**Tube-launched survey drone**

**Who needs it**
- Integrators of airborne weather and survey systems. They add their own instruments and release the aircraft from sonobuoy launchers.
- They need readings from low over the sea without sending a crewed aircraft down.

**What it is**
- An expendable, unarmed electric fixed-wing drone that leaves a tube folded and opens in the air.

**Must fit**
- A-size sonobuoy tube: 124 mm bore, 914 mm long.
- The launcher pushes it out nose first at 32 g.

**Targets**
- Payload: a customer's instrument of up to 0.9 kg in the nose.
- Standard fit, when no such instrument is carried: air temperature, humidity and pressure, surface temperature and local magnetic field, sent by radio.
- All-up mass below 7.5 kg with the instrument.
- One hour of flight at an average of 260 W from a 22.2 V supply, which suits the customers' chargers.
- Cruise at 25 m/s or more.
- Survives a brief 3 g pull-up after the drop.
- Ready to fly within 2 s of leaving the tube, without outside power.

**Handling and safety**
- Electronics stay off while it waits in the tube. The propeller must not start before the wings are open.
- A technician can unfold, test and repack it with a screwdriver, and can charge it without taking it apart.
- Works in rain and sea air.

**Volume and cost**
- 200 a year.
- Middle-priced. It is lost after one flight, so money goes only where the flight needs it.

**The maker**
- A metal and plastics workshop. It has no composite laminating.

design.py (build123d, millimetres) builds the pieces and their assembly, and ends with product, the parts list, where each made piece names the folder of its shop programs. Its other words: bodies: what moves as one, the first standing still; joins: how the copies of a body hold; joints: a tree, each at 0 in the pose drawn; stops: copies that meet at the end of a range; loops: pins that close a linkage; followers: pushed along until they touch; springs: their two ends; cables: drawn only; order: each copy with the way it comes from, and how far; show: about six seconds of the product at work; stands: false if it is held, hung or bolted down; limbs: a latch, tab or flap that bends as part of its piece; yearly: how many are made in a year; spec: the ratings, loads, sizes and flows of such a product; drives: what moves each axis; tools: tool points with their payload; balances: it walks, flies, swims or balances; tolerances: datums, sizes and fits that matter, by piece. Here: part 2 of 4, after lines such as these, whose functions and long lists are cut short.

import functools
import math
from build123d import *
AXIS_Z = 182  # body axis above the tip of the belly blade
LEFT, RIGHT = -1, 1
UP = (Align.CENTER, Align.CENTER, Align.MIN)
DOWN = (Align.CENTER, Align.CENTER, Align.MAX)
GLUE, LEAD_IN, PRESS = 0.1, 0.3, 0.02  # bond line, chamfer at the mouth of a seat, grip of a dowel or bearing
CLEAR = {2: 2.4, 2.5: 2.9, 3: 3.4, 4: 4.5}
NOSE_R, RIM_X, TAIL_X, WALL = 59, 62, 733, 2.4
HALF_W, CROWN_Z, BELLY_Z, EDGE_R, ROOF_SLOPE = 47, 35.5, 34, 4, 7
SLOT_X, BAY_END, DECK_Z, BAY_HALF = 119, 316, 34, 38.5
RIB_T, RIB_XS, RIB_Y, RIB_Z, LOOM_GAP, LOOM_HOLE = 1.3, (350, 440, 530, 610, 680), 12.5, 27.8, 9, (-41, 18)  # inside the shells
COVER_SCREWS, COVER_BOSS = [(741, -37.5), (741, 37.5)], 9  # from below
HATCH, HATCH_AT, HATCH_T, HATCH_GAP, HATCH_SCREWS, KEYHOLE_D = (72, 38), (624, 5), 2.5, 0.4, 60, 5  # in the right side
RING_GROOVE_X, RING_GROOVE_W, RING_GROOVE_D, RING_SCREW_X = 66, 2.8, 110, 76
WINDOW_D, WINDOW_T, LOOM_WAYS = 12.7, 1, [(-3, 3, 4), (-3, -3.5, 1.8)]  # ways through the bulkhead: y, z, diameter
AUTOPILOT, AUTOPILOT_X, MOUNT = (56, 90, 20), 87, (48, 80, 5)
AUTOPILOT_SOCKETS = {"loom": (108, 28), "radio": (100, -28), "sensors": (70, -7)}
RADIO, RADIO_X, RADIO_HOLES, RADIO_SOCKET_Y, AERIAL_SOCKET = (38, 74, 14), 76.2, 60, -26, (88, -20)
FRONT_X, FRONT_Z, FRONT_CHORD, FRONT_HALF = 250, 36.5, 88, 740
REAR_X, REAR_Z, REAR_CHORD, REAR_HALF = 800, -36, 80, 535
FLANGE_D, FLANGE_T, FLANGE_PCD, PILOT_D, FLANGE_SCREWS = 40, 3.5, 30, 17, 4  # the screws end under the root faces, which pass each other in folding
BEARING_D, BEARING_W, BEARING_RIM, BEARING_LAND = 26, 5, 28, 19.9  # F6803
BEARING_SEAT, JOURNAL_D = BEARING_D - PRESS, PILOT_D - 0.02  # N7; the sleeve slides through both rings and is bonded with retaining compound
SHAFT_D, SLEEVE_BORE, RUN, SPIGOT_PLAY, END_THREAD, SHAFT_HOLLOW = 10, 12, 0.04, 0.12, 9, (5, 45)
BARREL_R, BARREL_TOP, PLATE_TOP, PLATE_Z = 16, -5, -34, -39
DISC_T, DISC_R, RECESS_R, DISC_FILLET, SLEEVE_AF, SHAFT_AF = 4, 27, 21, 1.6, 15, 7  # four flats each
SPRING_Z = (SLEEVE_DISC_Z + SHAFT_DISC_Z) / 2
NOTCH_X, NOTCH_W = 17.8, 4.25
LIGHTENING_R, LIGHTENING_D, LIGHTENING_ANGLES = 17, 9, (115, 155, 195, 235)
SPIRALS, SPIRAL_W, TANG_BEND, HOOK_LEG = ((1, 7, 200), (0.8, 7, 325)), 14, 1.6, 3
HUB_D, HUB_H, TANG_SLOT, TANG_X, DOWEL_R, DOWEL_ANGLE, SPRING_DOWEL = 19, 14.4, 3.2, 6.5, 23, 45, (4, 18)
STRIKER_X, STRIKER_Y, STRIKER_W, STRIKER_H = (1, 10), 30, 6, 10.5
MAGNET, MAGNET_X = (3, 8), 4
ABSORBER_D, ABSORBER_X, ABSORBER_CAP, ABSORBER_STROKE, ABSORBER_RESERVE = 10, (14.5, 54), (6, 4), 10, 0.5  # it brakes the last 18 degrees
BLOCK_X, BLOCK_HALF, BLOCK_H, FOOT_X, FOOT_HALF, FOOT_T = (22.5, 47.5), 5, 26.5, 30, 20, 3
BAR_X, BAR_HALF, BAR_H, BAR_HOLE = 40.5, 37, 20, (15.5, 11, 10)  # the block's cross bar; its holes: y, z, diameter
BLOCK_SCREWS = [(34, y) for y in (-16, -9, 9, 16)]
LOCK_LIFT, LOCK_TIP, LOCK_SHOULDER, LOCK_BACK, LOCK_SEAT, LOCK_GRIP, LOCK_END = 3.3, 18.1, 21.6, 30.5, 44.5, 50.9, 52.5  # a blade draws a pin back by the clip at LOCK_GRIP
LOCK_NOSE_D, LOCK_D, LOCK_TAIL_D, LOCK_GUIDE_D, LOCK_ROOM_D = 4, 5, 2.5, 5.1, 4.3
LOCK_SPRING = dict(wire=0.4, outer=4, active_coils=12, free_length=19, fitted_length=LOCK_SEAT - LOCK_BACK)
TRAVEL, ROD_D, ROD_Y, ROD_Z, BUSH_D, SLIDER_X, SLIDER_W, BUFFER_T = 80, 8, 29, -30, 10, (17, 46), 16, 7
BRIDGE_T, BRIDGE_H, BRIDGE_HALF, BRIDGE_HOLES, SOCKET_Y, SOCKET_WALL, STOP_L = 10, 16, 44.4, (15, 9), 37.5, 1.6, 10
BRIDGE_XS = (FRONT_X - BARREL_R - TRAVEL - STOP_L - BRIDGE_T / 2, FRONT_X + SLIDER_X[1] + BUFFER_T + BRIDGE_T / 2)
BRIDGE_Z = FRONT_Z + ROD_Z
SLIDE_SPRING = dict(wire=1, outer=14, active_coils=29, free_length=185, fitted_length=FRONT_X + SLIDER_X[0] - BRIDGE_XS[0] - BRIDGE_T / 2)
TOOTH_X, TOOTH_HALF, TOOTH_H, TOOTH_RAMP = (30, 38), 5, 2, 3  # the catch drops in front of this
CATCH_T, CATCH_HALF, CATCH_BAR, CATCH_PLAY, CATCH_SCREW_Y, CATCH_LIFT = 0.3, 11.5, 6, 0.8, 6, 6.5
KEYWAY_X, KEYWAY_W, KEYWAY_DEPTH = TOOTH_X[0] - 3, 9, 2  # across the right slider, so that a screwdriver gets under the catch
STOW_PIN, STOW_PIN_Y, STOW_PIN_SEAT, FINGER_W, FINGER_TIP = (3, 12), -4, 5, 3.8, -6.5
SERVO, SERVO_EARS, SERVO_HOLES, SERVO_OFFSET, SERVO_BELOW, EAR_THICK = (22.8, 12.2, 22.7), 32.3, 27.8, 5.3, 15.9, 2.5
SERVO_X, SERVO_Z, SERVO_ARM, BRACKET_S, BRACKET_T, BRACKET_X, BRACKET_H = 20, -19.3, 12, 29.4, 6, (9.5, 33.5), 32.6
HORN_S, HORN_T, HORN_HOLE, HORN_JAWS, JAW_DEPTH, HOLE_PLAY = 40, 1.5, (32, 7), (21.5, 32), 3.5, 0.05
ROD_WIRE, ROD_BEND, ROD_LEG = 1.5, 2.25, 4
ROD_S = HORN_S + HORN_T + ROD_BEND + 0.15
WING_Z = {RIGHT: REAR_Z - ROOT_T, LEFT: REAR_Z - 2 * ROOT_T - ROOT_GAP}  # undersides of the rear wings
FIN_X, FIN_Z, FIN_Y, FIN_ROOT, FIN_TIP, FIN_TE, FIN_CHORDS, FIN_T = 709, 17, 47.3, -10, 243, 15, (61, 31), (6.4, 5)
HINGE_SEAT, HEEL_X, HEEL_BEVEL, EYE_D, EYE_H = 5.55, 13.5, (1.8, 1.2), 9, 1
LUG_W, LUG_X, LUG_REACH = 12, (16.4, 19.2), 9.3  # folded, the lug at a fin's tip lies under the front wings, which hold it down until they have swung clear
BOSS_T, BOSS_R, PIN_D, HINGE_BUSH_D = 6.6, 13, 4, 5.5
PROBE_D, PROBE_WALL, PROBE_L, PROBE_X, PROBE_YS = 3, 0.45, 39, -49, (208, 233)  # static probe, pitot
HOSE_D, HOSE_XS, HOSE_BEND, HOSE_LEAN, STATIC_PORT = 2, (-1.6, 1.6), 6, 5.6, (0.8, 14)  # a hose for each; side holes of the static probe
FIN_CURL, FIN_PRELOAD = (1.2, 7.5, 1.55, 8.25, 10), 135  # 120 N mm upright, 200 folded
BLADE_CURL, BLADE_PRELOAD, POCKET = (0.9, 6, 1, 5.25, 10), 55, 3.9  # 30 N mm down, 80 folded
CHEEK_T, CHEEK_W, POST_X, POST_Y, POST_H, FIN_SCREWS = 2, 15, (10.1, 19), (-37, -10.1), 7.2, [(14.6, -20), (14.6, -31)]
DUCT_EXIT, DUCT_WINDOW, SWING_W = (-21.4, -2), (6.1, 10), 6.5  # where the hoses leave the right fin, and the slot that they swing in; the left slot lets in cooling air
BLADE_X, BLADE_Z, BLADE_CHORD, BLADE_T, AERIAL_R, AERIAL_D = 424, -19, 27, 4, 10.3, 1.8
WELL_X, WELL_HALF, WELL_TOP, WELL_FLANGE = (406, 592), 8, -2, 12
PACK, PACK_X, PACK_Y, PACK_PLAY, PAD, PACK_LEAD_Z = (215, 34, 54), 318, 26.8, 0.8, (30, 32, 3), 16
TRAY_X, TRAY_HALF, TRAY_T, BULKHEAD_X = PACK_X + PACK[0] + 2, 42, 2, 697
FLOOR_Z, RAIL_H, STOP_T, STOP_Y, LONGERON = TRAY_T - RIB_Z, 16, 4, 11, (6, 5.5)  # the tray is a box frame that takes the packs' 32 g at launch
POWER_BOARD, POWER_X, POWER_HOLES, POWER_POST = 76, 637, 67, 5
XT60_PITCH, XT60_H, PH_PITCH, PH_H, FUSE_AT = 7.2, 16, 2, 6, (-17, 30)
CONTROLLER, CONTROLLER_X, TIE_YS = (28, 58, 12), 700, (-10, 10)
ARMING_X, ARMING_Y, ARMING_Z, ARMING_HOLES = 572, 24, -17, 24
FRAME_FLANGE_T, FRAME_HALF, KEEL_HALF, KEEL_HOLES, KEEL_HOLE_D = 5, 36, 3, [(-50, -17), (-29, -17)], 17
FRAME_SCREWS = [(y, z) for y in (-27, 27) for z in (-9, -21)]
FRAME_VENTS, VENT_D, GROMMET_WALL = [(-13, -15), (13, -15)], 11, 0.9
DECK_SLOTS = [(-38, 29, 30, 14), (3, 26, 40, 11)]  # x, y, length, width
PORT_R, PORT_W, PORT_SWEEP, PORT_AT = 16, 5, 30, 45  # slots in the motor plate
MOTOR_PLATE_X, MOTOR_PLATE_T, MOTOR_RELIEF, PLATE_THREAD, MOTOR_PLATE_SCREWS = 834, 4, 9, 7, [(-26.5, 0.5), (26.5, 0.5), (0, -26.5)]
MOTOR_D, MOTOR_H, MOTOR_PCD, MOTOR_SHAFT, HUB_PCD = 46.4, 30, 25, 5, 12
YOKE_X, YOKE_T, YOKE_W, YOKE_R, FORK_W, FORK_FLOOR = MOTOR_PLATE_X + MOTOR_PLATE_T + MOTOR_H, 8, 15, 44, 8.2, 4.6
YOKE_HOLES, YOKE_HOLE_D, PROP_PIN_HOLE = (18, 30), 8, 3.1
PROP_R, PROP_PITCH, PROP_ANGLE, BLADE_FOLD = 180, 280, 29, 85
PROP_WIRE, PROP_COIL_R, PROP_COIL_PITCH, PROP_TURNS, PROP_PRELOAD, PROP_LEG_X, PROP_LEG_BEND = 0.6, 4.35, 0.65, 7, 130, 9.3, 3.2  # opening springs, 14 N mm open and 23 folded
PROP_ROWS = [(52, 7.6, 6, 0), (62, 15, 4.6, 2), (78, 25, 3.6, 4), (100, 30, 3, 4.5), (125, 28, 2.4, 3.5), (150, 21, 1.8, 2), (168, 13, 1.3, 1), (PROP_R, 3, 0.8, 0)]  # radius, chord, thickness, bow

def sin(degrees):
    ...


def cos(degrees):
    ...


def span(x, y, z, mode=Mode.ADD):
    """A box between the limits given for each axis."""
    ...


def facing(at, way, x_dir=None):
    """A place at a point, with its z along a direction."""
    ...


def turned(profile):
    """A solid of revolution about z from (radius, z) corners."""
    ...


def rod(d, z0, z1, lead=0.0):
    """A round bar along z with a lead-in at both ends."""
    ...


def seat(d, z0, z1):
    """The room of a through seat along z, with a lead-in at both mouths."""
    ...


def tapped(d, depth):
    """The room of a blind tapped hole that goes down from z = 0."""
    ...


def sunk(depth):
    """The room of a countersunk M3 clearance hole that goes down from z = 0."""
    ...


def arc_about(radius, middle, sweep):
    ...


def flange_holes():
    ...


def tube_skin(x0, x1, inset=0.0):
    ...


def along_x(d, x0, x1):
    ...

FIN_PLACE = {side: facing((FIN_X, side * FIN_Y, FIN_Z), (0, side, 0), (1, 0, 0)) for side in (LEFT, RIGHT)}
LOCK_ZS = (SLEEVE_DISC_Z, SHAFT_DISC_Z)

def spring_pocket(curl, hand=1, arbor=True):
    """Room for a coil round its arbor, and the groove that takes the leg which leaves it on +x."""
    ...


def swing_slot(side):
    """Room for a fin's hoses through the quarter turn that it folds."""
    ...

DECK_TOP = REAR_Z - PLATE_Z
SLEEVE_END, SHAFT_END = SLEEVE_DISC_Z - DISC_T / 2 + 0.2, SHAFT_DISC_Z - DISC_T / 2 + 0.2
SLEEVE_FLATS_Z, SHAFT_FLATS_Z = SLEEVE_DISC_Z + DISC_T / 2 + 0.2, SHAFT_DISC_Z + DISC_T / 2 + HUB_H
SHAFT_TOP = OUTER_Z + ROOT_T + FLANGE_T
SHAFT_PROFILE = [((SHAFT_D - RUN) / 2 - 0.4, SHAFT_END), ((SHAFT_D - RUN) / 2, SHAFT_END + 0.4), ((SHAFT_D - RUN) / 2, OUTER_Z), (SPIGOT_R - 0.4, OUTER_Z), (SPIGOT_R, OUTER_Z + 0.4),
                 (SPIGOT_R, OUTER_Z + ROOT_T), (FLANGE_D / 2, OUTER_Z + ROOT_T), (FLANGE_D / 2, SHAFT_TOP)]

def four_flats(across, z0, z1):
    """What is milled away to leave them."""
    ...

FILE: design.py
def make_pivot_shaft():
    with BuildPart() as shaft:
        add(turned([(0, SHAFT_END), *SHAFT_PROFILE, (0, SHAFT_TOP)]))
        add(four_flats(SHAFT_AF - RUN, SHAFT_END, SHAFT_FLATS_Z), mode=Mode.SUBTRACT)
        add(rod(SHAFT_HOLLOW[0], SHAFT_TOP - SHAFT_HOLLOW[1], SHAFT_TOP), mode=Mode.SUBTRACT)
        with Locations((0, 0, SHAFT_TOP)), flange_holes():
            add(sunk(FLANGE_T), mode=Mode.SUBTRACT)
        with Locations(facing((0, 0, SHAFT_END), (0, 0, -1))):
            add(tapped(4, END_THREAD), mode=Mode.SUBTRACT)
    return shaft.part


HANDS = (1, -1)  # the way each pivot's sleeve folds; its shaft folds the other way
STOW_PIN_X = BRIDGE_XS[0] + TRAVEL - FRONT_X  # from the pivot, with the carriage forward


def corners_near(sketch, radius):
    return [v for v in sketch.vertices() if abs(math.hypot(v.X, v.Y) - radius) < 0.01]


def stop_disc(turn, toward, finger=False):
    """Open as drawn; it folds a quarter turn, anticlockwise if turn is 1. Its striker stands toward the other disc and meets a shock absorber."""
    back, face = STRIKER_X
    with BuildSketch() as striker:
        with Locations(((back + face) / 2, turn * STRIKER_Y)):
            SlotOverall(face - back, STRIKER_W)
    with BuildPart() as disc:
        with BuildSketch() as outline:
            Circle(DISC_R)
            with Locations((DISC_R - BLOCK_HALF, turn * (BLOCK_HALF - DISC_R))):
                Rectangle(2 * DISC_R, 2 * DISC_R, mode=Mode.SUBTRACT)  # recess for the lock block
            Circle(RECESS_R)
            fillet([v for v in corners_near(outline, RECESS_R) if abs(v.Y) > 0.01], DISC_FILLET)
            reach = STRIKER_Y if not finger else -STOW_PIN_X + STOW_PIN[0] / 2 + 0.2 + FINGER_W
            with Locations(((back + face) / 2, turn * (RECESS_R + reach) / 2)):
                Rectangle(face - back, reach - RECESS_R)
            fillet([v for v in corners_near(outline, DISC_R) if turn * v.Y > RECESS_R], DISC_FILLET)
            add(striker.sketch)
            if finger:
                with Locations(((FINGER_TIP + face) / 2, reach - FINGER_W / 2)):
                    SlotOverall(face - FINGER_TIP, FINGER_W)
                fillet(outline.vertices().sort_by_distance((back, reach - FINGER_W, 0))[0], DISC_FILLET)
                chamfer(outline.vertices().sort_by_distance((face, reach + 1, 0))[0], 1.5)
            with Locations((NOTCH_X + 3, 0)):
                SlotCenterToCenter(6, NOTCH_W, mode=Mode.SUBTRACT)
            with Locations(*[(LIGHTENING_R * cos(a), turn * LIGHTENING_R * sin(a)) for a in LIGHTENING_ANGLES]):
                Circle(LIGHTENING_D / 2, mode=Mode.SUBTRACT)
        extrude(amount=DISC_T / 2, both=True)
        extrude(striker.sketch, amount=DISC_T / 2 + STRIKER_H, dir=(0, 0, toward))
        with Locations(facing((MAGNET_X, turn * STRIKER_Y, toward * (DISC_T / 2 + STRIKER_H)), (0, 0, toward))):
            Cylinder((MAGNET[0] + GLUE) / 2, MAGNET[1], align=DOWN, mode=Mode.SUBTRACT)
    return disc.part


def make_sleeve_disc(k):
    """Of the front pivot (0) or the rear one (1). The spring's outer end is hooked over its dowel."""
    with BuildPart() as disc:
        add(stop_disc(HANDS[k], -1, finger=k == 0))
        with BuildSketch():
            RectangleRounded(SLEEVE_AF, SLEEVE_AF, 3.1)
            with Locations((DOWEL_R * cos(DOWEL_ANGLE), HANDS[k] * DOWEL_R * sin(DOWEL_ANGLE))):
                Circle((SPRING_DOWEL[0] - PRESS) / 2)
        extrude(amount=DISC_T, both=True, mode=Mode.SUBTRACT)
    return disc.part


def make_shaft_disc(k):
    """Its hub is the spring's arbor, with a slot for the tang, and sits on the shaft's square for all its length."""
    with BuildPart() as disc:
        add(stop_disc(-HANDS[k], 1))
        with BuildSketch(Plane.XY.offset(DISC_T / 2)) as hub:
            Circle(HUB_D / 2)
            with Locations((TANG_X - 0.1 + HUB_D / 2, 0)):
                SlotCenterToCenter(HUB_D, TANG_SLOT, mode=Mode.SUBTRACT)
            fillet([v for v in corners_near(hub, HUB_D / 2) if v.X > 0], 1.3)
        extrude(amount=HUB_H)
        Box(SHAFT_AF, SHAFT_AF, 3 * HUB_H, mode=Mode.SUBTRACT)
    return disc.part


def spiral_bends(k):
    """Start and length of the tang, then (angle, radius) of each bend from the hub out to the hook; the hook turns the other way."""
    t, turns, _ = SPIRALS[k]
    first, hook = (HUB_D + t + GLUE) / 2, (SPRING_DOWEL[0] + t + GLUE) / 2
    y, step = (TANG_SLOT - t - GLUE / 2) / 2, (DOWEL_R - hook - first) / turns / 2
    lead = math.degrees(math.asin((y + TANG_BEND) / (first - TANG_BEND)))
    bends = [(90 + lead, TANG_BEND), (DOWEL_ANGLE - lead, first), *[(180, first + n * step) for n in range(2 * turns)], (-180, hook)]
    return (TANG_X, y), (first - TANG_BEND) * cos(lead) - TANG_X, bends


def spiral_path(k):
    start, tang, bends = spiral_bends(k)
    with BuildLine() as path:
        edge = Line(start, (start[0] + tang, start[1]))
        for angle, radius in bends:
            edge = JernArc(edge @ 1, edge % 1, radius, angle)
        Line(edge @ 1, edge @ 1 + edge % 1 * HOOK_LEG)
    return path.wire()


def make_wing_spring(k):
    """As it lies with the wings open; folding winds it half a turn tighter."""
    path = spiral_path(k)
    with BuildPart() as spring:
        with BuildSketch(Plane(path @ 0, x_dir=(0, 1, 0), z_dir=(1, 0, 0))):
            Rectangle(SPIRALS[k][0], SPIRAL_W)
        sweep(path=path)
    return spring.part


def coil_ends(radius, pitch, turns, leg, hand):
    """Root, tip and heading of both straight legs of a coil that starts on +x and climbs along z."""
    ends = []
    for angle, way in ((0, -1), (360 * turns, 1)):
        root = Vector(radius * cos(angle), hand * radius * sin(angle), pitch * angle / 360)
        heading = Vector(-sin(angle), hand * cos(angle), 0)
        ends.append((root, root + heading * (way * leg), heading))
    return ends


def coil_turns(radius, pitch, turns, hand):
    """The coil's path, half a turn at a time."""
    halves = [min(0.5, turns - k / 2) for k in range(math.ceil(2 * turns))]
    return [Edge.make_helix(pitch, pitch * share, radius, lefthand=hand < 0).moved(Location((0, 0, pitch * k / 2), 180 * k)) for k, share in enumerate(halves)]


def torsion_spring(wire, radius, pitch, turns, leg, hand):
    (start, tip, heading), (end, far_tip, _) = coil_ends(radius, pitch, turns, leg, hand)
    with BuildPart() as spring:
        with BuildSketch(Plane(tip, z_dir=heading)):
            Circle(wire / 2)
        sweep(path=Wire([Edge.make_line(tip, start), *coil_turns(radius, pitch, turns, hand), Edge.make_line(end, far_tip)]))
    return spring.part


def make_fin_spring(side):
    return torsion_spring(*FIN_CURL, -side)


def make_hinge_spring():
    return torsion_spring(*BLADE_CURL, 1)


def curl_z(curl):
    """Where a coil starts that ends on the floor of its pocket in a fin or the blade."""
    wire, _, pitch, turns, _ = curl
    return POCKET - GLUE - wire / 2 - pitch * turns


def make_lock_block():
    """Stop and lock of one pivot, with a cross bar for its two shock absorbers; z runs away from the plate that it stands on."""
    with BuildPart() as block:
        with BuildSketch() as upright:
            with Locations((BLOCK_X[1], 0)):
                Rectangle(BLOCK_X[1] - BLOCK_X[0], 2 * BLOCK_HALF, align=(Align.MAX, Align.CENTER))
                Rectangle(BLOCK_X[1] - BAR_X, 2 * BAR_HALF, align=(Align.MAX, Align.CENTER))
            fillet([v for v in upright.vertices() if math.dist((v.X, abs(v.Y)), (BAR_X, BLOCK_HALF)) < 0.01], 3.1)
        extrude(amount=BAR_H)
        span(BLOCK_X, (-BLOCK_HALF, BLOCK_HALF), (0, BLOCK_H))
        with BuildSketch() as foot:
            add(upright.sketch)
            with Locations((BLOCK_X[1], 0)):
                Rectangle(BLOCK_X[1] - FOOT_X, 2 * FOOT_HALF, align=(Align.MAX, Align.CENTER))
            fillet([v for v in foot.vertices() if (round(v.X, 2), round(abs(v.Y), 2)) in ((FOOT_X, BLOCK_HALF), (FOOT_X, FOOT_HALF), (BAR_X, FOOT_HALF))], 3.1)
        extrude(amount=FOOT_T)
        with Locations(*BLOCK_SCREWS):
            Cylinder(CLEAR[3] / 2, 3 * FOOT_T, mode=Mode.SUBTRACT)
        for z in LOCK_ZS:
            for d, end in ((LOCK_GUIDE_D, LOCK_BACK + LOCK_LIFT), (LOCK_ROOM_D, LOCK_SEAT), (LOCK_TAIL_D + 0.2, BLOCK_X[1])):
                add(along_x(d, BLOCK_X[0], end).moved(Pos(0, 0, PLATE_Z - z)), mode=Mode.SUBTRACT)
        for y, z, d in ((STRIKER_Y, PLATE_Z - SPRING_Z, ABSORBER_D), BAR_HOLE):  # M10 x 1, and a way for leads
            with Locations((0, -y, z), (0, y, z)):
                add(along_x(d, BAR_X, BLOCK_X[1]), mode=Mode.SUBTRACT)
    return block.part


CLIP_GROOVE = (1.9, 0.55)  # for DIN 6799 1.9


def make_lock_pin():
    nose, body, tail = LOCK_NOSE_D / 2, LOCK_D / 2, LOCK_TAIL_D / 2
    with BuildPart() as pin:
        add(turned([(0, LOCK_TIP), (nose - 0.4, LOCK_TIP), (nose, LOCK_TIP + 0.4), (nose, LOCK_SHOULDER), (body, LOCK_SHOULDER), (body, LOCK_BACK), (tail, LOCK_BACK), (tail, LOCK_END - 0.3), (tail - 0.3, LOCK_END), (0, LOCK_END)]))
        with Locations((0, 0, BLOCK_X[1]), (0, 0, LOCK_GRIP)):
            add(tube(LOCK_D, *CLIP_GROOVE), mode=Mode.SUBTRACT)
    return pin.part


def tube(outer, bore, length):
    with BuildPart() as part:
        Cylinder(outer / 2, length, align=UP)
        Cylinder(bore / 2, length, align=UP, mode=Mode.SUBTRACT)
    return part.part


def coil_spring(sizes):
    return tube(sizes["outer"], sizes["outer"] - 2 * sizes["wire"], sizes["fitted_length"])


def make_lock_spring():
    return coil_spring(LOCK_SPRING)


def make_slide_spring():
    return coil_spring(SLIDE_SPRING)


TOOTH_TOP = ROD_Z + BRIDGE_H / 2 + TOOTH_H


def make_carriage():
    with BuildPart() as carriage:
        with BuildSketch(Plane.XY.offset(PLATE_Z)) as plate:
            with Locations((sum(SLIDER_X) / 2, 0)):
                RectangleRounded(SLIDER_X[1] - SLIDER_X[0], 2 * ROD_Y + SLIDER_W, 2.5)
            Rectangle(SLIDER_X[0] + 1, 2 * BARREL_R, align=(Align.MIN, Align.CENTER))
            Circle(BARREL_R)
            fillet([v for v in plate.vertices() if math.dist((v.X, abs(v.Y)), (SLIDER_X[0], BARREL_R)) < 0.01], 4.5)
        extrude(amount=PLATE_TOP - PLATE_Z)
        with BuildSketch(Plane.XY.offset(PLATE_TOP)):
            with Locations(*[(sum(SLIDER_X) / 2, side * ROD_Y) for side in (LEFT, RIGHT)]):
                RectangleRounded(SLIDER_X[1] - SLIDER_X[0], SLIDER_W, 2.5)
        extrude(amount=ROD_Z + SLIDER_W / 2 - PLATE_TOP)
        with Locations((KEYWAY_X, ROD_Y, ROD_Z + SLIDER_W / 2)):
            Box(KEYWAY_W, SLIDER_W, KEYWAY_DEPTH, align=DOWN, mode=Mode.SUBTRACT)
        with BuildSketch(Plane.XZ):
            Polygon((TOOTH_X[0], PLATE_TOP), (TOOTH_X[1], PLATE_TOP), (TOOTH_X[1], TOOTH_TOP - TOOTH_RAMP), (TOOTH_X[1] - TOOTH_RAMP, TOOTH_TOP), (TOOTH_X[0], TOOTH_TOP), align=None)
        extrude(amount=TOOTH_HALF, both=True)
        add(rod(2 * BARREL_R, PLATE_Z, BARREL_TOP))
        add(seat(BEARING_SEAT, PLATE_Z, BARREL_TOP), mode=Mode.SUBTRACT)
        with Locations(*[facing((0, side * ROD_Y, ROD_Z), (1, 0, 0)) for side in (LEFT, RIGHT)]):
            add(seat(BUSH_D, *SLIDER_X), mode=Mode.SUBTRACT)
        with Locations(*[(x, y, PLATE_Z) for x, y in BLOCK_SCREWS]):
            Cylinder(1.5, PLATE_TOP - PLATE_Z, align=UP, mode=Mode.SUBTRACT)  # M3
    return carriage.part


def make_rod_bridge():
    with BuildPart() as bridge:
        with BuildSketch(Plane.YZ):
            RectangleRounded(2 * BRIDGE_HALF, BRIDGE_H, 2)
            Circle(2, mode=Mode.SUBTRACT)  # M4, for the travel stop
            with Locations((-BRIDGE_HOLES[0], 0), (BRIDGE_HOLES[0], 0)):
                Circle(BRIDGE_HOLES[1] / 2, mode=Mode.SUBTRACT)
        extrude(amount=BRIDGE_T / 2, both=True)
        with Locations(*[facing((0, side * ROD_Y, 0), (1, 0, 0)) for side in (LEFT, RIGHT)]):
            add(seat(ROD_D, -BRIDGE_T / 2, BRIDGE_T / 2), mode=Mode.SUBTRACT)
        with Locations((0, -ROD_Y), (0, ROD_Y)):
            Cylinder(1.5, BRIDGE_H, align=UP, mode=Mode.SUBTRACT)  # M3 set screws
        with Locations(*[(0, side * CATCH_SCREW_Y, BRIDGE_H / 2) for side in (LEFT, RIGHT)]):
            add(tapped(3, 7), mode=Mode.SUBTRACT)  # for the catch on the rear one
        with Locations((0, STOW_PIN_Y, -BRIDGE_H / 2)):
            Cylinder((STOW_PIN[0] - PRESS) / 2, STOW_PIN_SEAT, align=UP, mode=Mode.SUBTRACT)  # for the stowing pin on the front one
    return bridge.part


CATCH_EDGE = FRONT_X + TOOTH_X[0] - CATCH_PLAY - BRIDGE_XS[1]


def make_carriage_catch():
    """A leaf on the rear bridge: the carriage's tooth lifts it and is caught in its window, which leaves room for the buffers' stroke."""
    with BuildPart() as catch:
        with BuildSketch():
            with Locations(((CATCH_EDGE - CATCH_BAR + BRIDGE_T / 2) / 2, 0)):
                RectangleRounded(BRIDGE_T / 2 - CATCH_EDGE + CATCH_BAR, 2 * CATCH_HALF, 2)
            with Locations((CATCH_EDGE, 0)):
                RectangleRounded(TOOTH_X[1] - TOOTH_X[0] + BUFFER_T, 2 * TOOTH_HALF + 3, 0.8, align=(Align.MIN, Align.CENTER), mode=Mode.SUBTRACT)
            with GridLocations(1, 2 * CATCH_SCREW_Y, 1, 2):
                Circle(CLEAR[3] / 2, mode=Mode.SUBTRACT)
        extrude(amount=CATCH_T)
    return catch.part


def make_tail_frame():
    """x from the rear pivot, z from the body axis."""
    front, back, under, low = TAIL_X - REAR_X, MOTOR_PLATE_X - REAR_X, REAR_Z - PLATE_TOP, REAR_Z - BARREL_TOP
    edge = [(front, 42), (-40, 41.5), (0, 37), (back, 30)]
    with BuildPart() as frame:
        with BuildSketch(Plane.XY.offset(under)):
            Polygon(*[(x, -y) for x, y in edge], *edge[::-1], align=None)
            for x, y, length, width in DECK_SLOTS:
                with Locations((x, -y), (x, y)):
                    SlotOverall(length, width, mode=Mode.SUBTRACT)
        extrude(amount=DECK_TOP - under)
        with BuildSketch(Plane.XY.offset(low)) as keel:
            Circle(BARREL_R)
            with Locations(((front + back) / 2, 0)):
                Rectangle(back - front, 2 * KEEL_HALF)
            with Locations((front + FRAME_FLANGE_T / 2, 0)):
                Rectangle(FRAME_FLANGE_T, 2 * FRAME_HALF)
            fillet([v for v in keel.vertices() if abs(abs(v.Y) - KEEL_HALF) < 0.01 and v.X < back - 1], 4.2)
        extrude(amount=under - low)
        add(seat(BEARING_SEAT, low, DECK_TOP), mode=Mode.SUBTRACT)
        with Locations(*[facing((x, 0, z), (0, 1, 0)) for x, z in KEEL_HOLES]):
            Cylinder(KEEL_HOLE_D / 2, 2 * KEEL_HALF + 6, mode=Mode.SUBTRACT)
        with Locations(*[(-x, y, under) for x, y in BLOCK_SCREWS]):
            Cylinder(1.5, DECK_TOP - under, align=UP, mode=Mode.SUBTRACT)  # M3
        with Locations(*[(x - REAR_X, y, under) for x, y in COVER_SCREWS]):
            Cylinder(CLEAR[3] / 2, DECK_TOP - under, align=UP, mode=Mode.SUBTRACT)
        for places, d in ((FRAME_SCREWS, CLEAR[4]), (FRAME_VENTS, VENT_D)):
            with Locations(*[(0, y, z) for y, z in places]):
                add(along_x(d, front, front + FRAME_FLANGE_T), mode=Mode.SUBTRACT)
        with Locations(*[facing((back, y, z), (1, 0, 0)) for y, z in MOTOR_PLATE_SCREWS]):
            add(tapped(2.5, PLATE_THREAD), mode=Mode.SUBTRACT)
    return frame.part


# ---------------------------------------------------------------- fins and belly blade

def lens(y, lead, trail, thickness):
    """A symmetric section across the span at y, about the middle of the hinge boss."""
    chord, mid, h = trail - lead, BOSS_T / 2, thickness / 2
    halves = [[[(lead, y, mid), (lead, y, mid + 0.7 * s * h), (lead + 0.15 * chord, y, mid + s * h), (lead + 0.38 * chord, y, mid + s * h)],
               [(lead + 0.38 * chord, y, mid + s * h), (lead + 0.62 * chord, y, mid + s * h), (lead + 0.8 * chord, y, mid + 0.62 * s * h), (trail, y, mid + 0.45 * s)]] for s in (1, -1)]
    return Wire([*(Edge.make_bezier(*c) for c in halves[0]), Edge.make_line((trail, y, mid + 0.45), (trail, y, mid - 0.45)), *(Edge.make_bezier(*c[::-1]) for c in halves[1][::-1])])


def hose_way(k):
    """Corners of the way from the right fin's root to a probe."""
    x, y, top = DUCT_EXIT[0] + HOSE_XS[k], DUCT_EXIT[1] + 4, PROBE_YS[k]
    return [(x, y), (x + (top - y) * math.tan(math.radians(HOSE_LEAN)), top), (PROBE_X + PROBE_L, top)]


def make_fin(side):
    """x aft and y up from the pin, z outward. The right one carries the air probes."""
    mid, (under, over) = BOSS_T / 2, LUG_X
    with BuildPart() as fin:
        loft([Face(lens(y, FIN_TE - chord, FIN_TE, t)) for y, chord, t in zip((FIN_ROOT, FIN_TIP), FIN_CHORDS, FIN_T)], ruled=True)
        with BuildSketch():
            Circle(BOSS_R)
            Rectangle(HEEL_X, -FIN_ROOT, align=(Align.MIN, Align.MAX))
            with Locations((0, FIN_ROOT)):
                Rectangle(3 * BOSS_R, BOSS_R, align=(Align.CENTER, Align.MAX), mode=Mode.SUBTRACT)
        extrude(amount=BOSS_T)
        with BuildSketch(Plane.XZ):  # clears the launch tube
            Polygon((HEEL_X - HEEL_BEVEL[0], BOSS_T), (HEEL_X, BOSS_T - HEEL_BEVEL[1]), (HEEL_X, BOSS_T), align=None)
        extrude(amount=BOSS_R, both=True, mode=Mode.SUBTRACT)
        with BuildSketch(Plane.XZ.offset(-FIN_TIP)):  # lug
            Polygon((6, mid - 1), (FIN_TE - 2, 0.3), (under, -2.5), (under, -LUG_REACH), (over - 0.8, -LUG_REACH), (over, 1.5 - LUG_REACH), (over, mid - 1.5), (FIN_TE + 0.5, mid + 1), (6, mid + 1), align=None)
        extrude(amount=LUG_W)
        extrude(spring_pocket(FIN_CURL).rotate(Axis.Z, 90), amount=POCKET, mode=Mode.SUBTRACT)
        Cylinder(HINGE_SEAT / 2, 3 * BOSS_T, mode=Mode.SUBTRACT)
        if side == RIGHT:
            with Locations(*[(0, y, mid) for y in PROBE_YS]):
                add(along_x(FIN_T[1] + 0.4, FIN_TE - FIN_CHORDS[1] - 4, PROBE_X + PROBE_L))
                add(along_x(PROBE_D + GLUE, PROBE_X, PROBE_X + PROBE_L), mode=Mode.SUBTRACT)
            for k in range(len(PROBE_YS)):  # each hose is glued into its probe and laid in an open groove, which is filled flush
                with BuildSketch(Plane.XY.offset(mid - HOSE_D / 2 - GLUE)):
                    with BuildLine():
                        FilletPolyline(*hose_way(k), radius=HOSE_BEND)
                    trace(line_width=HOSE_D + 2 * GLUE)
                extrude(amount=BOSS_T, dir=(0, 0, 1), mode=Mode.SUBTRACT)
            with BuildSketch():
                with Locations((DUCT_EXIT[0], DUCT_EXIT[1] + DUCT_WINDOW[1] / 2 - 2)):
                    RectangleRounded(*DUCT_WINDOW, 1.5)
            extrude(amount=BOSS_T, mode=Mode.SUBTRACT)
            mirror(about=Plane.XZ, mode=Mode.REPLACE)
    return fin.part


def make_pitot_probe():
    return tube(PROBE_D, PROBE_D - 2 * PROBE_WALL, PROBE_L)


def make_static_probe():
    """Its nose is plugged, so it takes the pressure at its sides."""
    with BuildPart() as probe:
        add(make_pitot_probe())
        with Locations(facing((0, 0, STATIC_PORT[1]), (1, 0, 0))):
            Cylinder(STATIC_PORT[0] / 2, 2 * PROBE_D, mode=Mode.SUBTRACT)
    return probe.part


def make_fin_bracket(side):
    """x aft and y up from the pin, z outward from the body's side."""
    with BuildPart() as bracket:
        with BuildSketch(Plane.XY.offset(POST_H)) as cheek:
            Polygon((-15, POST_Y[1]), (-13, -24), (4, POST_Y[0]), (POST_X[1], POST_Y[0]), (POST_X[1], POST_Y[1]), align=None)
            fillet(cheek.vertices().filter_by(lambda v: v.X < POST_X[0]), 3)
            with Locations((0, -7)):
                SlotCenterToCenter(14, CHEEK_W, rotation=90)
            fillet([v for v in cheek.vertices() if math.dist((abs(v.X), v.Y), (CHEEK_W / 2, POST_Y[1])) < 0.01], 2.1)
        extrude(amount=CHEEK_T)
        span(POST_X, POST_Y, (0, POST_H))  # the fin's root meets its top when open and its front when folded
        add(rod(EYE_D, POST_H, POST_H + CHEEK_T + EYE_H))
        Cylinder((PIN_D - PRESS) / 2, 4 * POST_H, mode=Mode.SUBTRACT)
        with Locations(*[(x, y, POST_H + CHEEK_T) for x, y in FIN_SCREWS]):
            add(sunk(POST_H + CHEEK_T), mode=Mode.SUBTRACT)
        if side == RIGHT:
            mirror(about=Plane.XZ, mode=Mode.REPLACE)
    return bracket.part


BLADE_L = AXIS_Z + BLADE_Z
BLADE_PLACE = facing((BLADE_X, BOSS_T / 2, BLADE_Z), (0, -1, 0), (1, 0, 0))


def make_belly_blade():
    c = BLADE_CHORD / 2
    with BuildPart() as blade:
        loft([Face(lens(y, -c, c, BLADE_T)) for y in (-c, -BLADE_L)], ruled=True)
        with BuildSketch(Plane.XY.offset(-1)):  # rounded tip
            with Locations((0, -BLADE_L / 2)):
                RectangleRounded(BLADE_CHORD + 0.4, BLADE_L, 4)
        extrude(amount=BOSS_T + 2, mode=Mode.INTERSECT)
        with BuildSketch():
            Circle(c)
            Rectangle(BLADE_CHORD, c + 1, align=(Align.CENTER, Align.MAX))
        extrude(amount=BOSS_T)
        extrude(spring_pocket(BLADE_CURL).rotate(Axis.Z, 180), amount=POCKET, mode=Mode.SUBTRACT)
        Cylinder(HINGE_SEAT / 2, 3 * BOSS_T, mode=Mode.SUBTRACT)
        with BuildSketch():  # the aerial lies in an open groove, which is filled flush
            with Locations((0, -(BLADE_L + AERIAL_R - 6) / 2)):
                SlotOverall(BLADE_L - AERIAL_R - 4, AERIAL_D + 2 * GLUE, rotation=90)
        extrude(amount=(BOSS_T + AERIAL_D) / 2, mode=Mode.SUBTRACT)
        with BuildSketch(Plane.XY.offset(BOSS_T)):  # its lead goes round the pin and leaves at the top
            SlotArc(arc_about(AERIAL_R, -45, 100), 2.4)
            with Locations((AERIAL_R, AERIAL_R / 2)):
                SlotCenterToCenter(AERIAL_R, 2.6, rotation=90)
        extrude(amount=-(BOSS_T + AERIAL_D) / 2 - GLUE, mode=Mode.SUBTRACT)
    return blade.part


def make_blade_well(side):
    """Half of the slot in the belly that the blade folds into."""
    stop = BLADE_CHORD / 2 + 0.1
    with BuildPart() as well:
        span(WELL_X, (0, side * WELL_HALF), (-40, WELL_TOP))
        add(tube_skin(BAY_END, TAIL_X), mode=Mode.INTERSECT)
        flange = tube_skin(*WELL_X, WALL + GLUE) - tube_skin(BAY_END, TAIL_X, WALL + GLUE + 1.5)  # glued onto the belly
        add(flange & Solid.make_box(TAIL_X, WELL_FLANGE - WELL_HALF + 1, 20, Plane((0, min(side * WELL_FLANGE, side * (WELL_HALF - 1)), -40))))
        span((BLADE_X - stop, WELL_X[1] - 2), (0, side * (BOSS_T / 2 + 0.3)), (-40, BLADE_Z + stop), Mode.SUBTRACT)
        span((BLADE_X + 20, WELL_X[1] - 4), (side * (BOSS_T / 2 + 2), side * WELL_HALF), (-21, WELL_TOP - 2), Mode.SUBTRACT)
        span((WELL_X[0], PACK_X + PACK[0]), (side * (WELL_HALF - 1), side * (PACK_Y - PACK[1] / 2 - PACK_PLAY)), (WELL_TOP - 2, WELL_TOP))  # rail that keeps a pack at the wall
        if side == RIGHT:
            with BuildSketch(Plane(BLADE_PLACE)):
                add(spring_pocket(BLADE_CURL, -1).rotate(Axis.Z, 90))
            extrude(amount=-2.8, mode=Mode.SUBTRACT)
        else:
            span((BLADE_X - stop, BLADE_X + stop), (0, -BOSS_T / 2 - 0.3), (BLADE_Z, WELL_TOP), Mode.SUBTRACT)  # the aerial's lead swings here
        with Locations(facing((BLADE_X, 0, BLADE_Z), (0, 1, 0))):
            Cylinder(PIN_D / 2 + 0.05, 14.1, mode=Mode.SUBTRACT)
    return well.part


# ---------------------------------------------------------------- equipment tray

POWER_SCREWS = [(POWER_X + i * POWER_HOLES / 2, j * POWER_HOLES / 2) for i in (-1, 1) for j in (-1, 1)]
CHEEK_Y = HALF_W - WALL - 0.2
HATCH_POSTS = [HATCH_AT[0] + i * HATCH_SCREWS / 2 for i in (-1, 1)]

def make_equipment_tray():
    """Tail bulkhead, floor for the electrics and rear stops of the packs."""
    with BuildPart() as window:
        add(tube_skin(BULKHEAD_X - 1, TAIL_X + 1, WALL + 1.8))
        span((BULKHEAD_X - 1, TAIL_X + 1), (7 - CHEEK_Y, CHEEK_Y - 7), (FLOOR_Z, 40), Mode.INTERSECT)
        span((TAIL_X - 9, TAIL_X + 1), (-50, 50), (-40, DECK_TOP - 5), Mode.SUBTRACT)
    with BuildPart() as tray:
        add(tube_skin(BULKHEAD_X, TAIL_X, WALL + 0.2))
        add(window.part, mode=Mode.SUBTRACT)
        span((BULKHEAD_X, TAIL_X - 9), (-30, 30), (-40, -RIB_Z), Mode.SUBTRACT)
        span((TRAY_X, BULKHEAD_X + 1), (-TRAY_HALF, TRAY_HALF), (-RIB_Z, FLOOR_Z))
        top, inner = RIB_Z - 0.5, CHEEK_Y - LONGERON[0]
        span((TRAY_X, TRAY_X + STOP_T), (-CHEEK_Y, CHEEK_Y), (top - LONGERON[1], top))
        for side in (LEFT, RIGHT):
            span((TRAY_X if side == LEFT else HATCH_POSTS[0], BULKHEAD_X + 1), (side * (TRAY_HALF - 2), side * TRAY_HALF), (FLOOR_Z, FLOOR_Z + RAIL_H))
            span((TRAY_X, BULKHEAD_X + 1), (side * inner, side * CHEEK_Y), (top - LONGERON[1], top))
            span((TRAY_X, TRAY_X + STOP_T), (side * STOP_Y, side * CHEEK_Y), (FLOOR_Z, top))
            with BuildSketch(Plane.YZ.offset(TRAY_X)):  # the pack's leads
                with Locations((side * PACK_Y, PACK_LEAD_Z - 0.5)):
                    RectangleRounded(18, 11, 3)
            extrude(amount=STOP_T, mode=Mode.SUBTRACT)
            with BuildSketch(Plane.XZ.offset(side * (STOP_Y + 1))):  # gusset and rib along the floor's inner edge
                Polygon((TRAY_X, FLOOR_Z), (POWER_X - 40, FLOOR_Z), (POWER_X - 40, FLOOR_Z + 5), (TRAY_X + 24, FLOOR_Z + 8), (TRAY_X + STOP_T, 0), (TRAY_X, 0), align=None)
            extrude(amount=1, both=True)
        for x in HATCH_POSTS:
            span((x - 2.5, x + 2.5), (-TRAY_HALF, -inner), (FLOOR_Z, top))
        span((POWER_X - 28, POWER_X + 28), (-34, 34), (-40, 0), Mode.SUBTRACT)  # air under the board and to the controller
        span((POWER_X + 32, POWER_X + 45), (-28, 28), (-40, 0), Mode.SUBTRACT)
        span((TRAY_X - 1, WELL_X[1] + 4), (-10.5, 10.5), (-40, 0), Mode.SUBTRACT)  # straddles the blade well
        span((TRAY_X, HATCH_POSTS[0] + 1.5), (ARMING_Y - 5, ARMING_Y), (FLOOR_Z, FLOOR_Z + RAIL_H))
        span((HATCH_POSTS[0] - 1.5, HATCH_POSTS[0] + 1.5), (ARMING_Y - 5, TRAY_HALF), (FLOOR_Z, FLOOR_Z + RAIL_H))
        for x in HATCH_POSTS:
            span((x - 4.5, x + 4.5), (inner, CHEEK_Y), (FLOOR_Z, top))
            with Locations(facing((x, CHEEK_Y, HATCH_AT[1]), (0, 1, 0))):
                Cylinder(2, 7, align=DOWN, mode=Mode.SUBTRACT)  # M3 insert
        span((ARMING_X - 8.2, ARMING_X + 8.2), (ARMING_Y - 6, ARMING_Y), (ARMING_Z - 4.5, ARMING_Z + 4.5), Mode.SUBTRACT)
        with Locations(*[facing((ARMING_X + i * ARMING_HOLES / 2, ARMING_Y, ARMING_Z), (0, 1, 0)) for i in (-1, 1)]):
            Cylinder(0.85, 6, align=DOWN, mode=Mode.SUBTRACT)
        with Locations(*[(x, y, FLOOR_Z) for x, y in POWER_SCREWS]):
            Cylinder(4, POWER_POST, align=UP)
            Cylinder(2, 3 * POWER_POST, mode=Mode.SUBTRACT)  # M3 inserts
        with Locations(*[(CONTROLLER_X + i * (CONTROLLER[0] / 2 + 0.8), y, FLOOR_Z) for i in (-1, 1) for y in TIE_YS]):
            Box(1.6, 4.4, 6, mode=Mode.SUBTRACT)
        for places, d in ((FRAME_SCREWS, 5), (FRAME_VENTS, VENT_D)):  # M4 inserts, air outlets
            with Locations(*[(0, y, z) for y, z in places]):
                add(along_x(d, TAIL_X - 9, TAIL_X), mode=Mode.SUBTRACT)
        for side in (LEFT, RIGHT):
            with Locations(facing((FIN_X, side * CHEEK_Y, FIN_Z), (0, side, 0), (1, 0, 0))):
                Cylinder(FIN_CURL[1] + 3, 10, align=DOWN)
                Cylinder(PIN_D / 2 + 0.05, 10, align=DOWN, mode=Mode.SUBTRACT)
                with Locations(*[(x, -side * y) for x, y in FIN_SCREWS]):
                    Cylinder(2, 8, align=DOWN, mode=Mode.SUBTRACT)  # M3 inserts
            with BuildSketch(Plane(FIN_PLACE[side])):
                add(swing_slot(side))
            extrude(amount=-14, mode=Mode.SUBTRACT)
            with BuildSketch(Plane(FIN_PLACE[side])):
                add(spring_pocket(FIN_CURL, side))
            extrude(amount=curl_z(FIN_CURL) - FIN_CURL[0] / 2 - 0.3, mode=Mode.SUBTRACT)
    return tray.part


# ---------------------------------------------------------------- propeller drive

def make_motor_plate():
    """x to the right, y up, z aft."""
    with BuildPart() as plate:
        with BuildSketch():
            Circle(21.5)
            for y, z in MOTOR_PLATE_SCREWS:
                with Locations(Location((y / 2, z / 2), math.degrees(math.atan2(z, y)))):
                    SlotCenterToCenter(math.hypot(y, z), 7)
            fillet([v for v in vertices() if abs(math.hypot(v.X, v.Y) - 21.5) < 0.01 and abs(v.Y - 21.5) > 1], 3.2)
            Circle(MOTOR_RELIEF / 2, mode=Mode.SUBTRACT)
            for k in range(4):  # cooling air
                SlotArc(arc_about(PORT_R, PORT_AT + 90 * k, PORT_SWEEP), PORT_W, mode=Mode.SUBTRACT)
            with Locations(*MOTOR_PLATE_SCREWS):
                Circle(CLEAR[2.5] / 2, mode=Mode.SUBTRACT)
        extrude(amount=MOTOR_PLATE_T)
        with Locations(facing((0, 0, 0), (0, 0, -1), (1, 0, 0))), PolarLocations(MOTOR_PCD / 2, 4):
            add(sunk(MOTOR_PLATE_T), mode=Mode.SUBTRACT)
    return plate.part


def grommet(hole, depth):
    """Lines a hole below z = 0, so that leads don't chafe."""
    r = hole / 2 - GLUE
    with BuildPart() as liner:
        add(turned([(r - GROMMET_WALL, -depth), (r, -depth), (r, 0), (r + 1, 0), (r + 1, GROMMET_WALL), (r - GROMMET_WALL, GROMMET_WALL)]))
    return liner.part


def make_servo_lead_grommet():
    return grommet(VENT_D, FRAME_FLANGE_T)


def make_motor_lead_grommet():
    return grommet(BAR_HOLE[2], BLOCK_X[1] - BAR_X)


PROP_LEG_DROP = math.degrees(math.atan2(YOKE_T / 2 + PROP_WIRE / 2, PROP_LEG_X))  # both legs end under the front faces of yoke and blade
PROP_LEG = math.sqrt(PROP_LEG_X ** 2 + (YOKE_T / 2 + PROP_WIRE / 2) ** 2 - PROP_COIL_R ** 2)
PROP_COIL_START = math.degrees(math.atan2(PROP_LEG, PROP_COIL_R)) - PROP_LEG_DROP
PROP_COIL = (PROP_COIL_R, PROP_COIL_PITCH, PROP_TURNS + (180 - 2 * PROP_COIL_START) / 360, PROP_LEG, 1)
PROP_COIL_Y = YOKE_W / 2 + PROP_WIRE
PROP_LEG_ENDS = (-PROP_COIL_Y, 2 - PROP_COIL_Y)  # along the coil's axis: the middle of the blade, and 2 short of it on the yoke


def prop_spring_path():
    (start, knee, _), (end, far_knee, _) = coil_ends(*PROP_COIL)
    with BuildLine() as legs:
        FilletPolyline((knee.X, knee.Y, PROP_LEG_ENDS[0]), knee, start, radius=PROP_LEG_BEND)
        FilletPolyline(end, far_knee, (far_knee.X, far_knee.Y, PROP_LEG_ENDS[1]), radius=PROP_LEG_BEND)
    return Wire([*legs.edges(), *coil_turns(*PROP_COIL[:3], 1)])


def make_blade_spring():
    """Throws a propeller blade open as it leaves the tube. Its legs are bent across, under the blade's root and under the yoke."""
    (_, knee, _), _ = coil_ends(*PROP_COIL)
    with BuildPart() as spring:
        with BuildSketch(Plane((knee.X, knee.Y, PROP_LEG_ENDS[0]))):
            Circle(PROP_WIRE / 2)
        sweep(path=prop_spring_path())
    return spring.part


def make_yoke():
    """Takes folding blades with 8 mm roots on 3 mm pins."""
    with BuildPart() as yoke:
        with BuildSketch(Plane.XZ):
            with Locations((0, YOKE_T / 2)):
                SlotCenterToCenter(2 * YOKE_R, YOKE_T)
                with Locations((-YOKE_R, 0), (YOKE_R, 0)):
                    Circle(PROP_PIN_HOLE / 2, mode=Mode.SUBTRACT)
        extrude(amount=YOKE_W / 2, both=True)
        for side in (-1, 1):
            span((side * (YOKE_R - FORK_FLOOR), side * 2 * YOKE_R), (-FORK_W / 2, FORK_W / 2), (0, YOKE_T), Mode.SUBTRACT)
        for x, d in ((0, MOTOR_SHAFT), *((i * HUB_PCD / 2, CLEAR[3]) for i in (-1, 1)), *((i * x, YOKE_HOLE_D) for i in (-1, 1) for x in YOKE_HOLES)):
            with Locations((x, 0)):
                Cylinder(d / 2, 3 * YOKE_T, mode=Mode.SUBTRACT)
    return yoke.part


# ---------------------------------------------------------------- bought parts

def screw(head, d, length, socket, top=0.0):
    """A screw from its head's (radius, z) corners, with a hexagon socket that goes down from top."""
    with BuildPart() as part:
        add(turned([(0, -length), (0.38 * d, -length), (d / 2, 0.12 * d - length), *head, (0, top)]))
        with BuildSketch(Plane.XY.offset(top)):
            RegularPolygon(socket / 2, 6, major_radius=False)
        extrude(amount=-0.4 * d, mode=Mode.SUBTRACT)
    return part.part


def cap_screw(d, length):
    r = {2: 1.9, 2.5: 2.25, 3: 2.75}[d]
    return screw([(d / 2, 0), (r, 0), (r, 0.9 * d), (r - 0.1 * d, d)], d, length, 0.8 * d, d)


def button_screw(d, length):
    r, h = 0.95 * d, 0.55 * d
    return screw([(d / 2, 0), (r, 0), (r, 0.15 * h), (0.85 * r, 0.55 * h), (0.5 * r, h)], d, length, 0.64 * d, h)


def sunk_screw(length):
    return screw([(1.5, -1.86), (3.36, 0)], 3, length, 2)


def set_screw(length):
    return screw([(1.5, 0)], 3, length, 1.5)


def tapping_screw():
    return turned([(0, -6.5), (0.2, -6.5), (1.1, -4.7), (1.1, 0), (2.1, 0), (2.1, 1), (1.4, 1.8), (0, 1.8)])


def insert(d, length):
    return turned([(d / 2, 0), (d / 2 + 0.5, 0), (d / 2 + 0.5, -length), (d / 2, -length)])


def nut(d, flats, height, collar=0.0):
    with BuildPart() as part:
        with BuildSketch():
            RegularPolygon(flats / 2, 6, major_radius=False)
        extrude(amount=height)
        add(turned([(0, 0), (flats / 2, 0), (flats, flats * 0.29), (flats, height), (0, height)]), mode=Mode.INTERSECT)
        if collar:
            add(rod(0.92 * flats, height, height + collar, 0.3))
        Cylinder(d / 2, 4 * height, mode=Mode.SUBTRACT)
    return part.part


def travel_stop():
    with BuildPart() as part:
        with BuildSketch():
            RegularPolygon(3.5, 6, major_radius=False)
        extrude(amount=STOP_L)
        add(rod(4, -8, 0))
        add(rod(4, STOP_L - 6, STOP_L), mode=Mode.SUBTRACT)
    return part.part


def e_clip():
    with BuildPart() as clip:
        add(tube(4.5, CLIP_GROOVE[0], 0.5))
        span((0, 3), (-0.8, 0.8), (0, 1), Mode.SUBTRACT)
    return clip.part


def o_ring():
    with BuildPart() as ring:
        Torus(RING_GROOVE_D / 2 + 1, 1)
    return ring.part


def bearing_outer():
    """The flange lies between z = 0 and 1."""
    inner = BEARING_LAND / 2 + 0.1
    return turned([(inner, 0.7), (11.8, 0.7), (11.8, 1), (BEARING_RIM / 2, 1), (BEARING_RIM / 2, 0), (BEARING_D / 2, 0), (BEARING_D / 2, 1 - BEARING_W), (11.8, 1 - BEARING_W), (11.8, 1.3 - BEARING_W), (inner, 1.3 - BEARING_W)])


def bearing_inner():
    return turned([(PILOT_D / 2, 1), (BEARING_LAND / 2, 1), (BEARING_LAND / 2, 1 - BEARING_W), (PILOT_D / 2, 1 - BEARING_W)])


def case(size, edge=1.5, holes=(), sockets=(), jacks=()):
    """A boxed unit that stands on z = 0, with M3 holes in its underside, keyed sockets and round jacks at the places given."""
    with BuildPart() as unit:
        Box(*size, align=UP)
        fillet(unit.edges().filter_by(Axis.Z), edge)
        for y in holes:
            with Locations((0, y)):
                Cylinder(1.5, 6.5, align=UP, mode=Mode.SUBTRACT)
        for place in sockets:
            with Locations(place):
                Box(7, 4.4, 2, align=DOWN, mode=Mode.SUBTRACT)
                with Locations((0, 2.5)):
                    Box(3, 1.2, 2, align=DOWN, mode=Mode.SUBTRACT)
        for place in jacks:
            with Locations(place):
                Cylinder(1.8, 2, align=DOWN, mode=Mode.SUBTRACT)
    return unit.part


def autopilot():
    return case(AUTOPILOT, 4, sockets=[Pos(x - AUTOPILOT_X, y, AUTOPILOT[2]) for x, y in AUTOPILOT_SOCKETS.values()])


def radio():
    """It hangs upside down."""
    return case(RADIO, 2, (-RADIO_HOLES / 2, RADIO_HOLES / 2), [facing((RADIO[0] / 2, -RADIO_SOCKET_Y, RADIO[2] / 2), (1, 0, 0), (0, 1, 0))], [Pos(AERIAL_SOCKET[0] - RADIO_X, -AERIAL_SOCKET[1], RADIO[2])])


ABSORBER_ROOM = (ABSORBER_X[0] + 2.5, ABSORBER_X[1] - 3)
PISTON_Z = ABSORBER_ROOM[0] + ABSORBER_STROKE - ABSORBER_RESERVE


def absorber_body():
    with BuildPart() as body:
        add(rod(ABSORBER_D, *ABSORBER_X, 0.6))
        add(rod(7, *ABSORBER_ROOM), mode=Mode.SUBTRACT)
        add(rod(3.06, ABSORBER_X[0], ABSORBER_ROOM[0]), mode=Mode.SUBTRACT)
        span((-0.5, 0.5), (-ABSORBER_D, ABSORBER_D), (ABSORBER_X[1] - 1.2, ABSORBER_X[1]), Mode.SUBTRACT)
    return body.part


def absorber_rod():
    """Pushed in, as the open wing leaves it; its own spring of 6 N drives it out."""
    with BuildPart() as plunger:
        add(rod(ABSORBER_CAP[0], STRIKER_X[1], STRIKER_X[1] + ABSORBER_CAP[1], 0.3))
        add(rod(3, STRIKER_X[1], PISTON_Z))
        add(rod(6.94, PISTON_Z, PISTON_Z + 6))
    return plunger.part


def battery_pack():
    with BuildPart() as pack:
        Box(*PACK)
        fillet(pack.edges().filter_by(Axis.X), 3)
    return pack.part


def motor_controller():
    with BuildPart() as unit:
        add(case(CONTROLLER))
        with Locations((0, 0, CONTROLLER[2])), GridLocations(4, 1, 6, 1):
            Box(2, CONTROLLER[1], 3, align=DOWN, mode=Mode.SUBTRACT)  # cooling fins
    return unit.part


def cable_tie():
    inside = (CONTROLLER[0], CONTROLLER[2] + TRAY_T)
    with BuildPart() as tie:
        with BuildSketch():
            RectangleRounded(inside[0] + 2.2, inside[1] + 2.2, 1.1)
            Rectangle(*inside, mode=Mode.SUBTRACT)
        extrude(amount=1.8, both=True)
        span((-3, 3), (inside[1] / 2 + 1, inside[1] / 2 + 5), (-3, 3))
    return tie.part


def arming_socket():
    """XT60 panel socket; its flange stands on z = 0."""
    with BuildPart() as socket:
        span((-8, 8), (-4.25, 4.25), (-10, 10))
        with BuildSketch():
            RectangleRounded(ARMING_HOLES + 7, 12, 3)
            with GridLocations(ARMING_HOLES, 1, 2, 1):
                Circle(1.25, mode=Mode.SUBTRACT)
        extrude(amount=2)
        span((-7, 7), (-3.25, 3.25), (2.5, 10), Mode.SUBTRACT)
    return socket.part


def arming_plug():
    with BuildPart() as plug:
        span((-7, 7), (-3.27, 3.27), (2.5, 10))
        span((-8, 8), (-4.25, 4.25), (10, 17.8))
        with Locations(facing((0, 0, 17.8), (0, 1, 0), (1, 0, 0))):
            Torus(XT60_PITCH / 2, 1.5)  # its wire loop ends flush with the skin and takes a pull cord
    return plug.part


def loom_grommet():
    r = LOOM_HOLE[1] / 2
    with BuildPart() as part:
        add(turned([(0, -3), (r + 2, -3), (r + 2, -1), (r + 0.2, -1), (r + 0.2, 1), (r + 2, 1), (r + 2, 3), (0, 3)]))
        for y, z, d in LOOM_WAYS:
            with Locations((y, z)):
                Cylinder(d / 2, 7, mode=Mode.SUBTRACT)
    return part.part


def servo_case():
    """The output's axis is z; the ears' tops lie on z = 0 and the case's long end toward -y."""
    bottom = -EAR_THICK - SERVO_BELOW
    top = bottom + SERVO[2]
    with BuildPart() as servo:
        with BuildSketch(Plane.XY.offset(bottom)):
            with Locations((0, -SERVO_OFFSET)):
                RectangleRounded(SERVO[1], SERVO[0], 1)
        extrude(amount=SERVO[2])
        with BuildSketch():
            with Locations((0, -SERVO_OFFSET)):
                RectangleRounded(SERVO[1], SERVO_EARS, 1)
                with Locations((0, -SERVO_HOLES / 2), (0, SERVO_HOLES / 2)):
                    Circle(1.1, mode=Mode.SUBTRACT)
        extrude(amount=-EAR_THICK)
        add(rod(11.6, top, top + 4))
        add(rod(5, top - 2, top + 4), mode=Mode.SUBTRACT)
    return servo.part


ARM_Z = HORN_S - BRACKET_S


def servo_output():
    with BuildPart() as output:
        add(rod(4.9, 2.4, ARM_Z + 0.5))
        add(rod(2, ARM_Z - 5, ARM_Z + 1), mode=Mode.SUBTRACT)
    return output.part


def servo_arm():
    with BuildPart() as arm:
        add(rod(8, ARM_Z - 2, ARM_Z + HORN_T))
        with BuildSketch(Plane.XY.offset(ARM_Z)):
            with Locations((SERVO_ARM / 2, 0)):
                SlotCenterToCenter(SERVO_ARM, 5)
            with Locations((SERVO_ARM, 0)):
                Circle((ROD_WIRE + HOLE_PLAY) / 2, mode=Mode.SUBTRACT)
        extrude(amount=HORN_T)
        add(rod(4.9, ARM_Z - 2, ARM_Z + 0.5), mode=Mode.SUBTRACT)
        add(rod(2.2, ARM_Z, ARM_Z + HORN_T), mode=Mode.SUBTRACT)
    return arm.part


def motor_base():
    with BuildPart() as base:
        with BuildSketch():
            Circle(20)
            with PolarLocations(20, 3, 135, 270):
                Circle(8, mode=Mode.SUBTRACT)
            with PolarLocations(MOTOR_PCD / 2, 4):
                Circle(1.5, mode=Mode.SUBTRACT)
        extrude(amount=5)
        add(rod(16, 0, MOTOR_H - 7))  # tube with the two ball bearings
        add(rod(8.1, 0, MOTOR_H), mode=Mode.SUBTRACT)
    return base.part


def motor_windings():
    with BuildPart() as stator:
        add(rod(40, 8, 20))
        add(rod(38, 5.5, MOTOR_H - 7))
        add(rod(16, 0, MOTOR_H), mode=Mode.SUBTRACT)
        with PolarLocations(17, 18):
            Box(12, 1.4, 2 * MOTOR_H, mode=Mode.SUBTRACT)
    return stator.part


def motor_bell():
    r, top = MOTOR_D / 2, MOTOR_H - 1
    with BuildPart() as bell:
        add(turned([(0, 0.5), (4, 0.5), (4, MOTOR_H - 6.5), (9, MOTOR_H - 6.5), (9, top - 2), (20.25, top - 2), (20.25, 5.5), (r, 5.5), (r, top - 0.8), (r - 0.8, top), (9, top), (9, MOTOR_H),
                    (MOTOR_SHAFT / 2 - 0.01, MOTOR_H), (MOTOR_SHAFT / 2 - 0.01, MOTOR_H + 14), (0, MOTOR_H + 14)]))
        with Locations((0, 0, top)):
            with PolarLocations(14.5, 6, 30):
                Cylinder(4, 5, mode=Mode.SUBTRACT)
        with Locations((0, 0, MOTOR_H)), PolarLocations(HUB_PCD / 2, 2):
            Cylinder(1.5, 6.5, align=DOWN, mode=Mode.SUBTRACT)
    return bell.part


def propeller_blade():
    """x outward from its pin, z aft. The heel stops it open, the front flank folded."""
    lean = 90 - BLADE_FOLD
    flank = lambda u: -(FORK_FLOOR + u * sin(lean)) / cos(lean)
    with BuildPart() as blade:
        with BuildSketch(Plane.XZ):
            Circle(FORK_FLOOR - 0.1)
            Polygon((0, flank(0)), (5, flank(5)), (11, -3.6), (11, 3.6), (5, 4.5), (-FORK_FLOOR + 0.03, 4.5), (-FORK_FLOOR + 0.03, 0), (0, 0), align=None)
            Circle(PROP_PIN_HOLE / 2, mode=Mode.SUBTRACT)
        extrude(amount=4, both=True)
        wires = []
        for r, chord, thickness, bow in PROP_ROWS:
            place = Pos(r - YOKE_R, 0, -bow) * Rot(-math.degrees(math.atan(PROP_PITCH / (2 * math.pi * r))), 0, 0)
            lead, trail = (0, -chord / 2, 0), (0, chord / 2, 0)
            wires.append(place * Wire([Edge.make_bezier(a, (0, a[1], h), (0, b[1], h), b) for a, b, h in ((lead, trail, thickness / 1.5), (trail, lead, -thickness / 1.5))]))
        add(Solid.make_loft(wires))
    return blade.part


# ---------------------------------------------------------------- places

AIR = Pos(0, 0, AXIS_Z)
SIDES = (LEFT, RIGHT)
OVER = Rot(180, 0, 0)
AFT = (1, 0, 0)
NOSE = AIR * facing((0, 0, 0), AFT, (0, 0, 1))
PIVOTS = (AIR * Pos(FRONT_X, 0, FRONT_Z), AIR * Pos(REAR_X, 0, REAR_Z) * Rot(0, 180, 0))
FRONT = PIVOTS[0]
SLEEVE_DISCS, SHAFT_DISCS = ([p * Pos(0, 0, z) for p in PIVOTS] for z in LOCK_ZS)
COILS = [p * Pos(0, 0, SPRING_Z - 0.2) * Rot(90 - 90 * h, 0, 0) for p, h in zip(PIVOTS, HANDS)]
ABSORBERS = [p * facing((0, turn * STRIKER_Y, SPRING_Z), AFT, (0, 1, 0)) for p, h in zip(PIVOTS, HANDS) for turn in (h, -h)]
MAGNETS = [p * facing((MAGNET_X, turn * STRIKER_Y, z - up * (DISC_T / 2 + STRIKER_H)), (0, 0, up)) for p, h in zip(PIVOTS, HANDS) for turn, up, z in zip((h, -h), (1, -1), LOCK_ZS)]
BEARINGS = [p * place for p in PIVOTS for place in (Pos(0, 0, BARREL_TOP), Pos(0, 0, PLATE_Z) * OVER)]
BLOCKS = [p * Pos(0, 0, PLATE_Z) * OVER for p in PIVOTS]
LOCKS = [p * facing((0, 0, z), AFT) for p in PIVOTS for z in LOCK_ZS]
BRIDGES = [AIR * Pos(x, 0, BRIDGE_Z) for x in BRIDGE_XS]
RODS = [FRONT * facing((0, side * ROD_Y, ROD_Z), AFT) for side in SIDES]
REAR = {side: AIR * Pos(REAR_X, 0, WING_Z[side]) for side in SIDES}
SERVOS = {side: AIR * facing((REAR_X + SERVO_X, side * BRACKET_S, SERVO_Z + SERVO_OFFSET), (0, side, 0), (-side, 0, 0)) for side in SIDES}
PUSHRODS = {side: REAR[side] * facing((HORN_HOLE[0], side * ROD_S, HORN_HOLE[1]), (side, 0, 0), (0, 0, 1)) for side in SIDES}
FINS = {side: AIR * FIN_PLACE[side] for side in SIDES}
FITTINGS = {side: FINS[side] * Pos(0, 0, HALF_W - FIN_Y) for side in SIDES}
PROBES = [FINS[RIGHT] * facing((PROBE_X, -y, BOSS_T / 2), AFT, (0, 0, 1)) for y in PROBE_YS]
CATCH = BRIDGES[1] * Pos(0, 0, BRIDGE_H / 2)
HATCH_PLACE = AIR * facing((HATCH_AT[0], CHEEK_Y, HATCH_AT[1]), (0, 1, 0), AFT)
BULKHEAD_MID = SLOT_X + 0.4
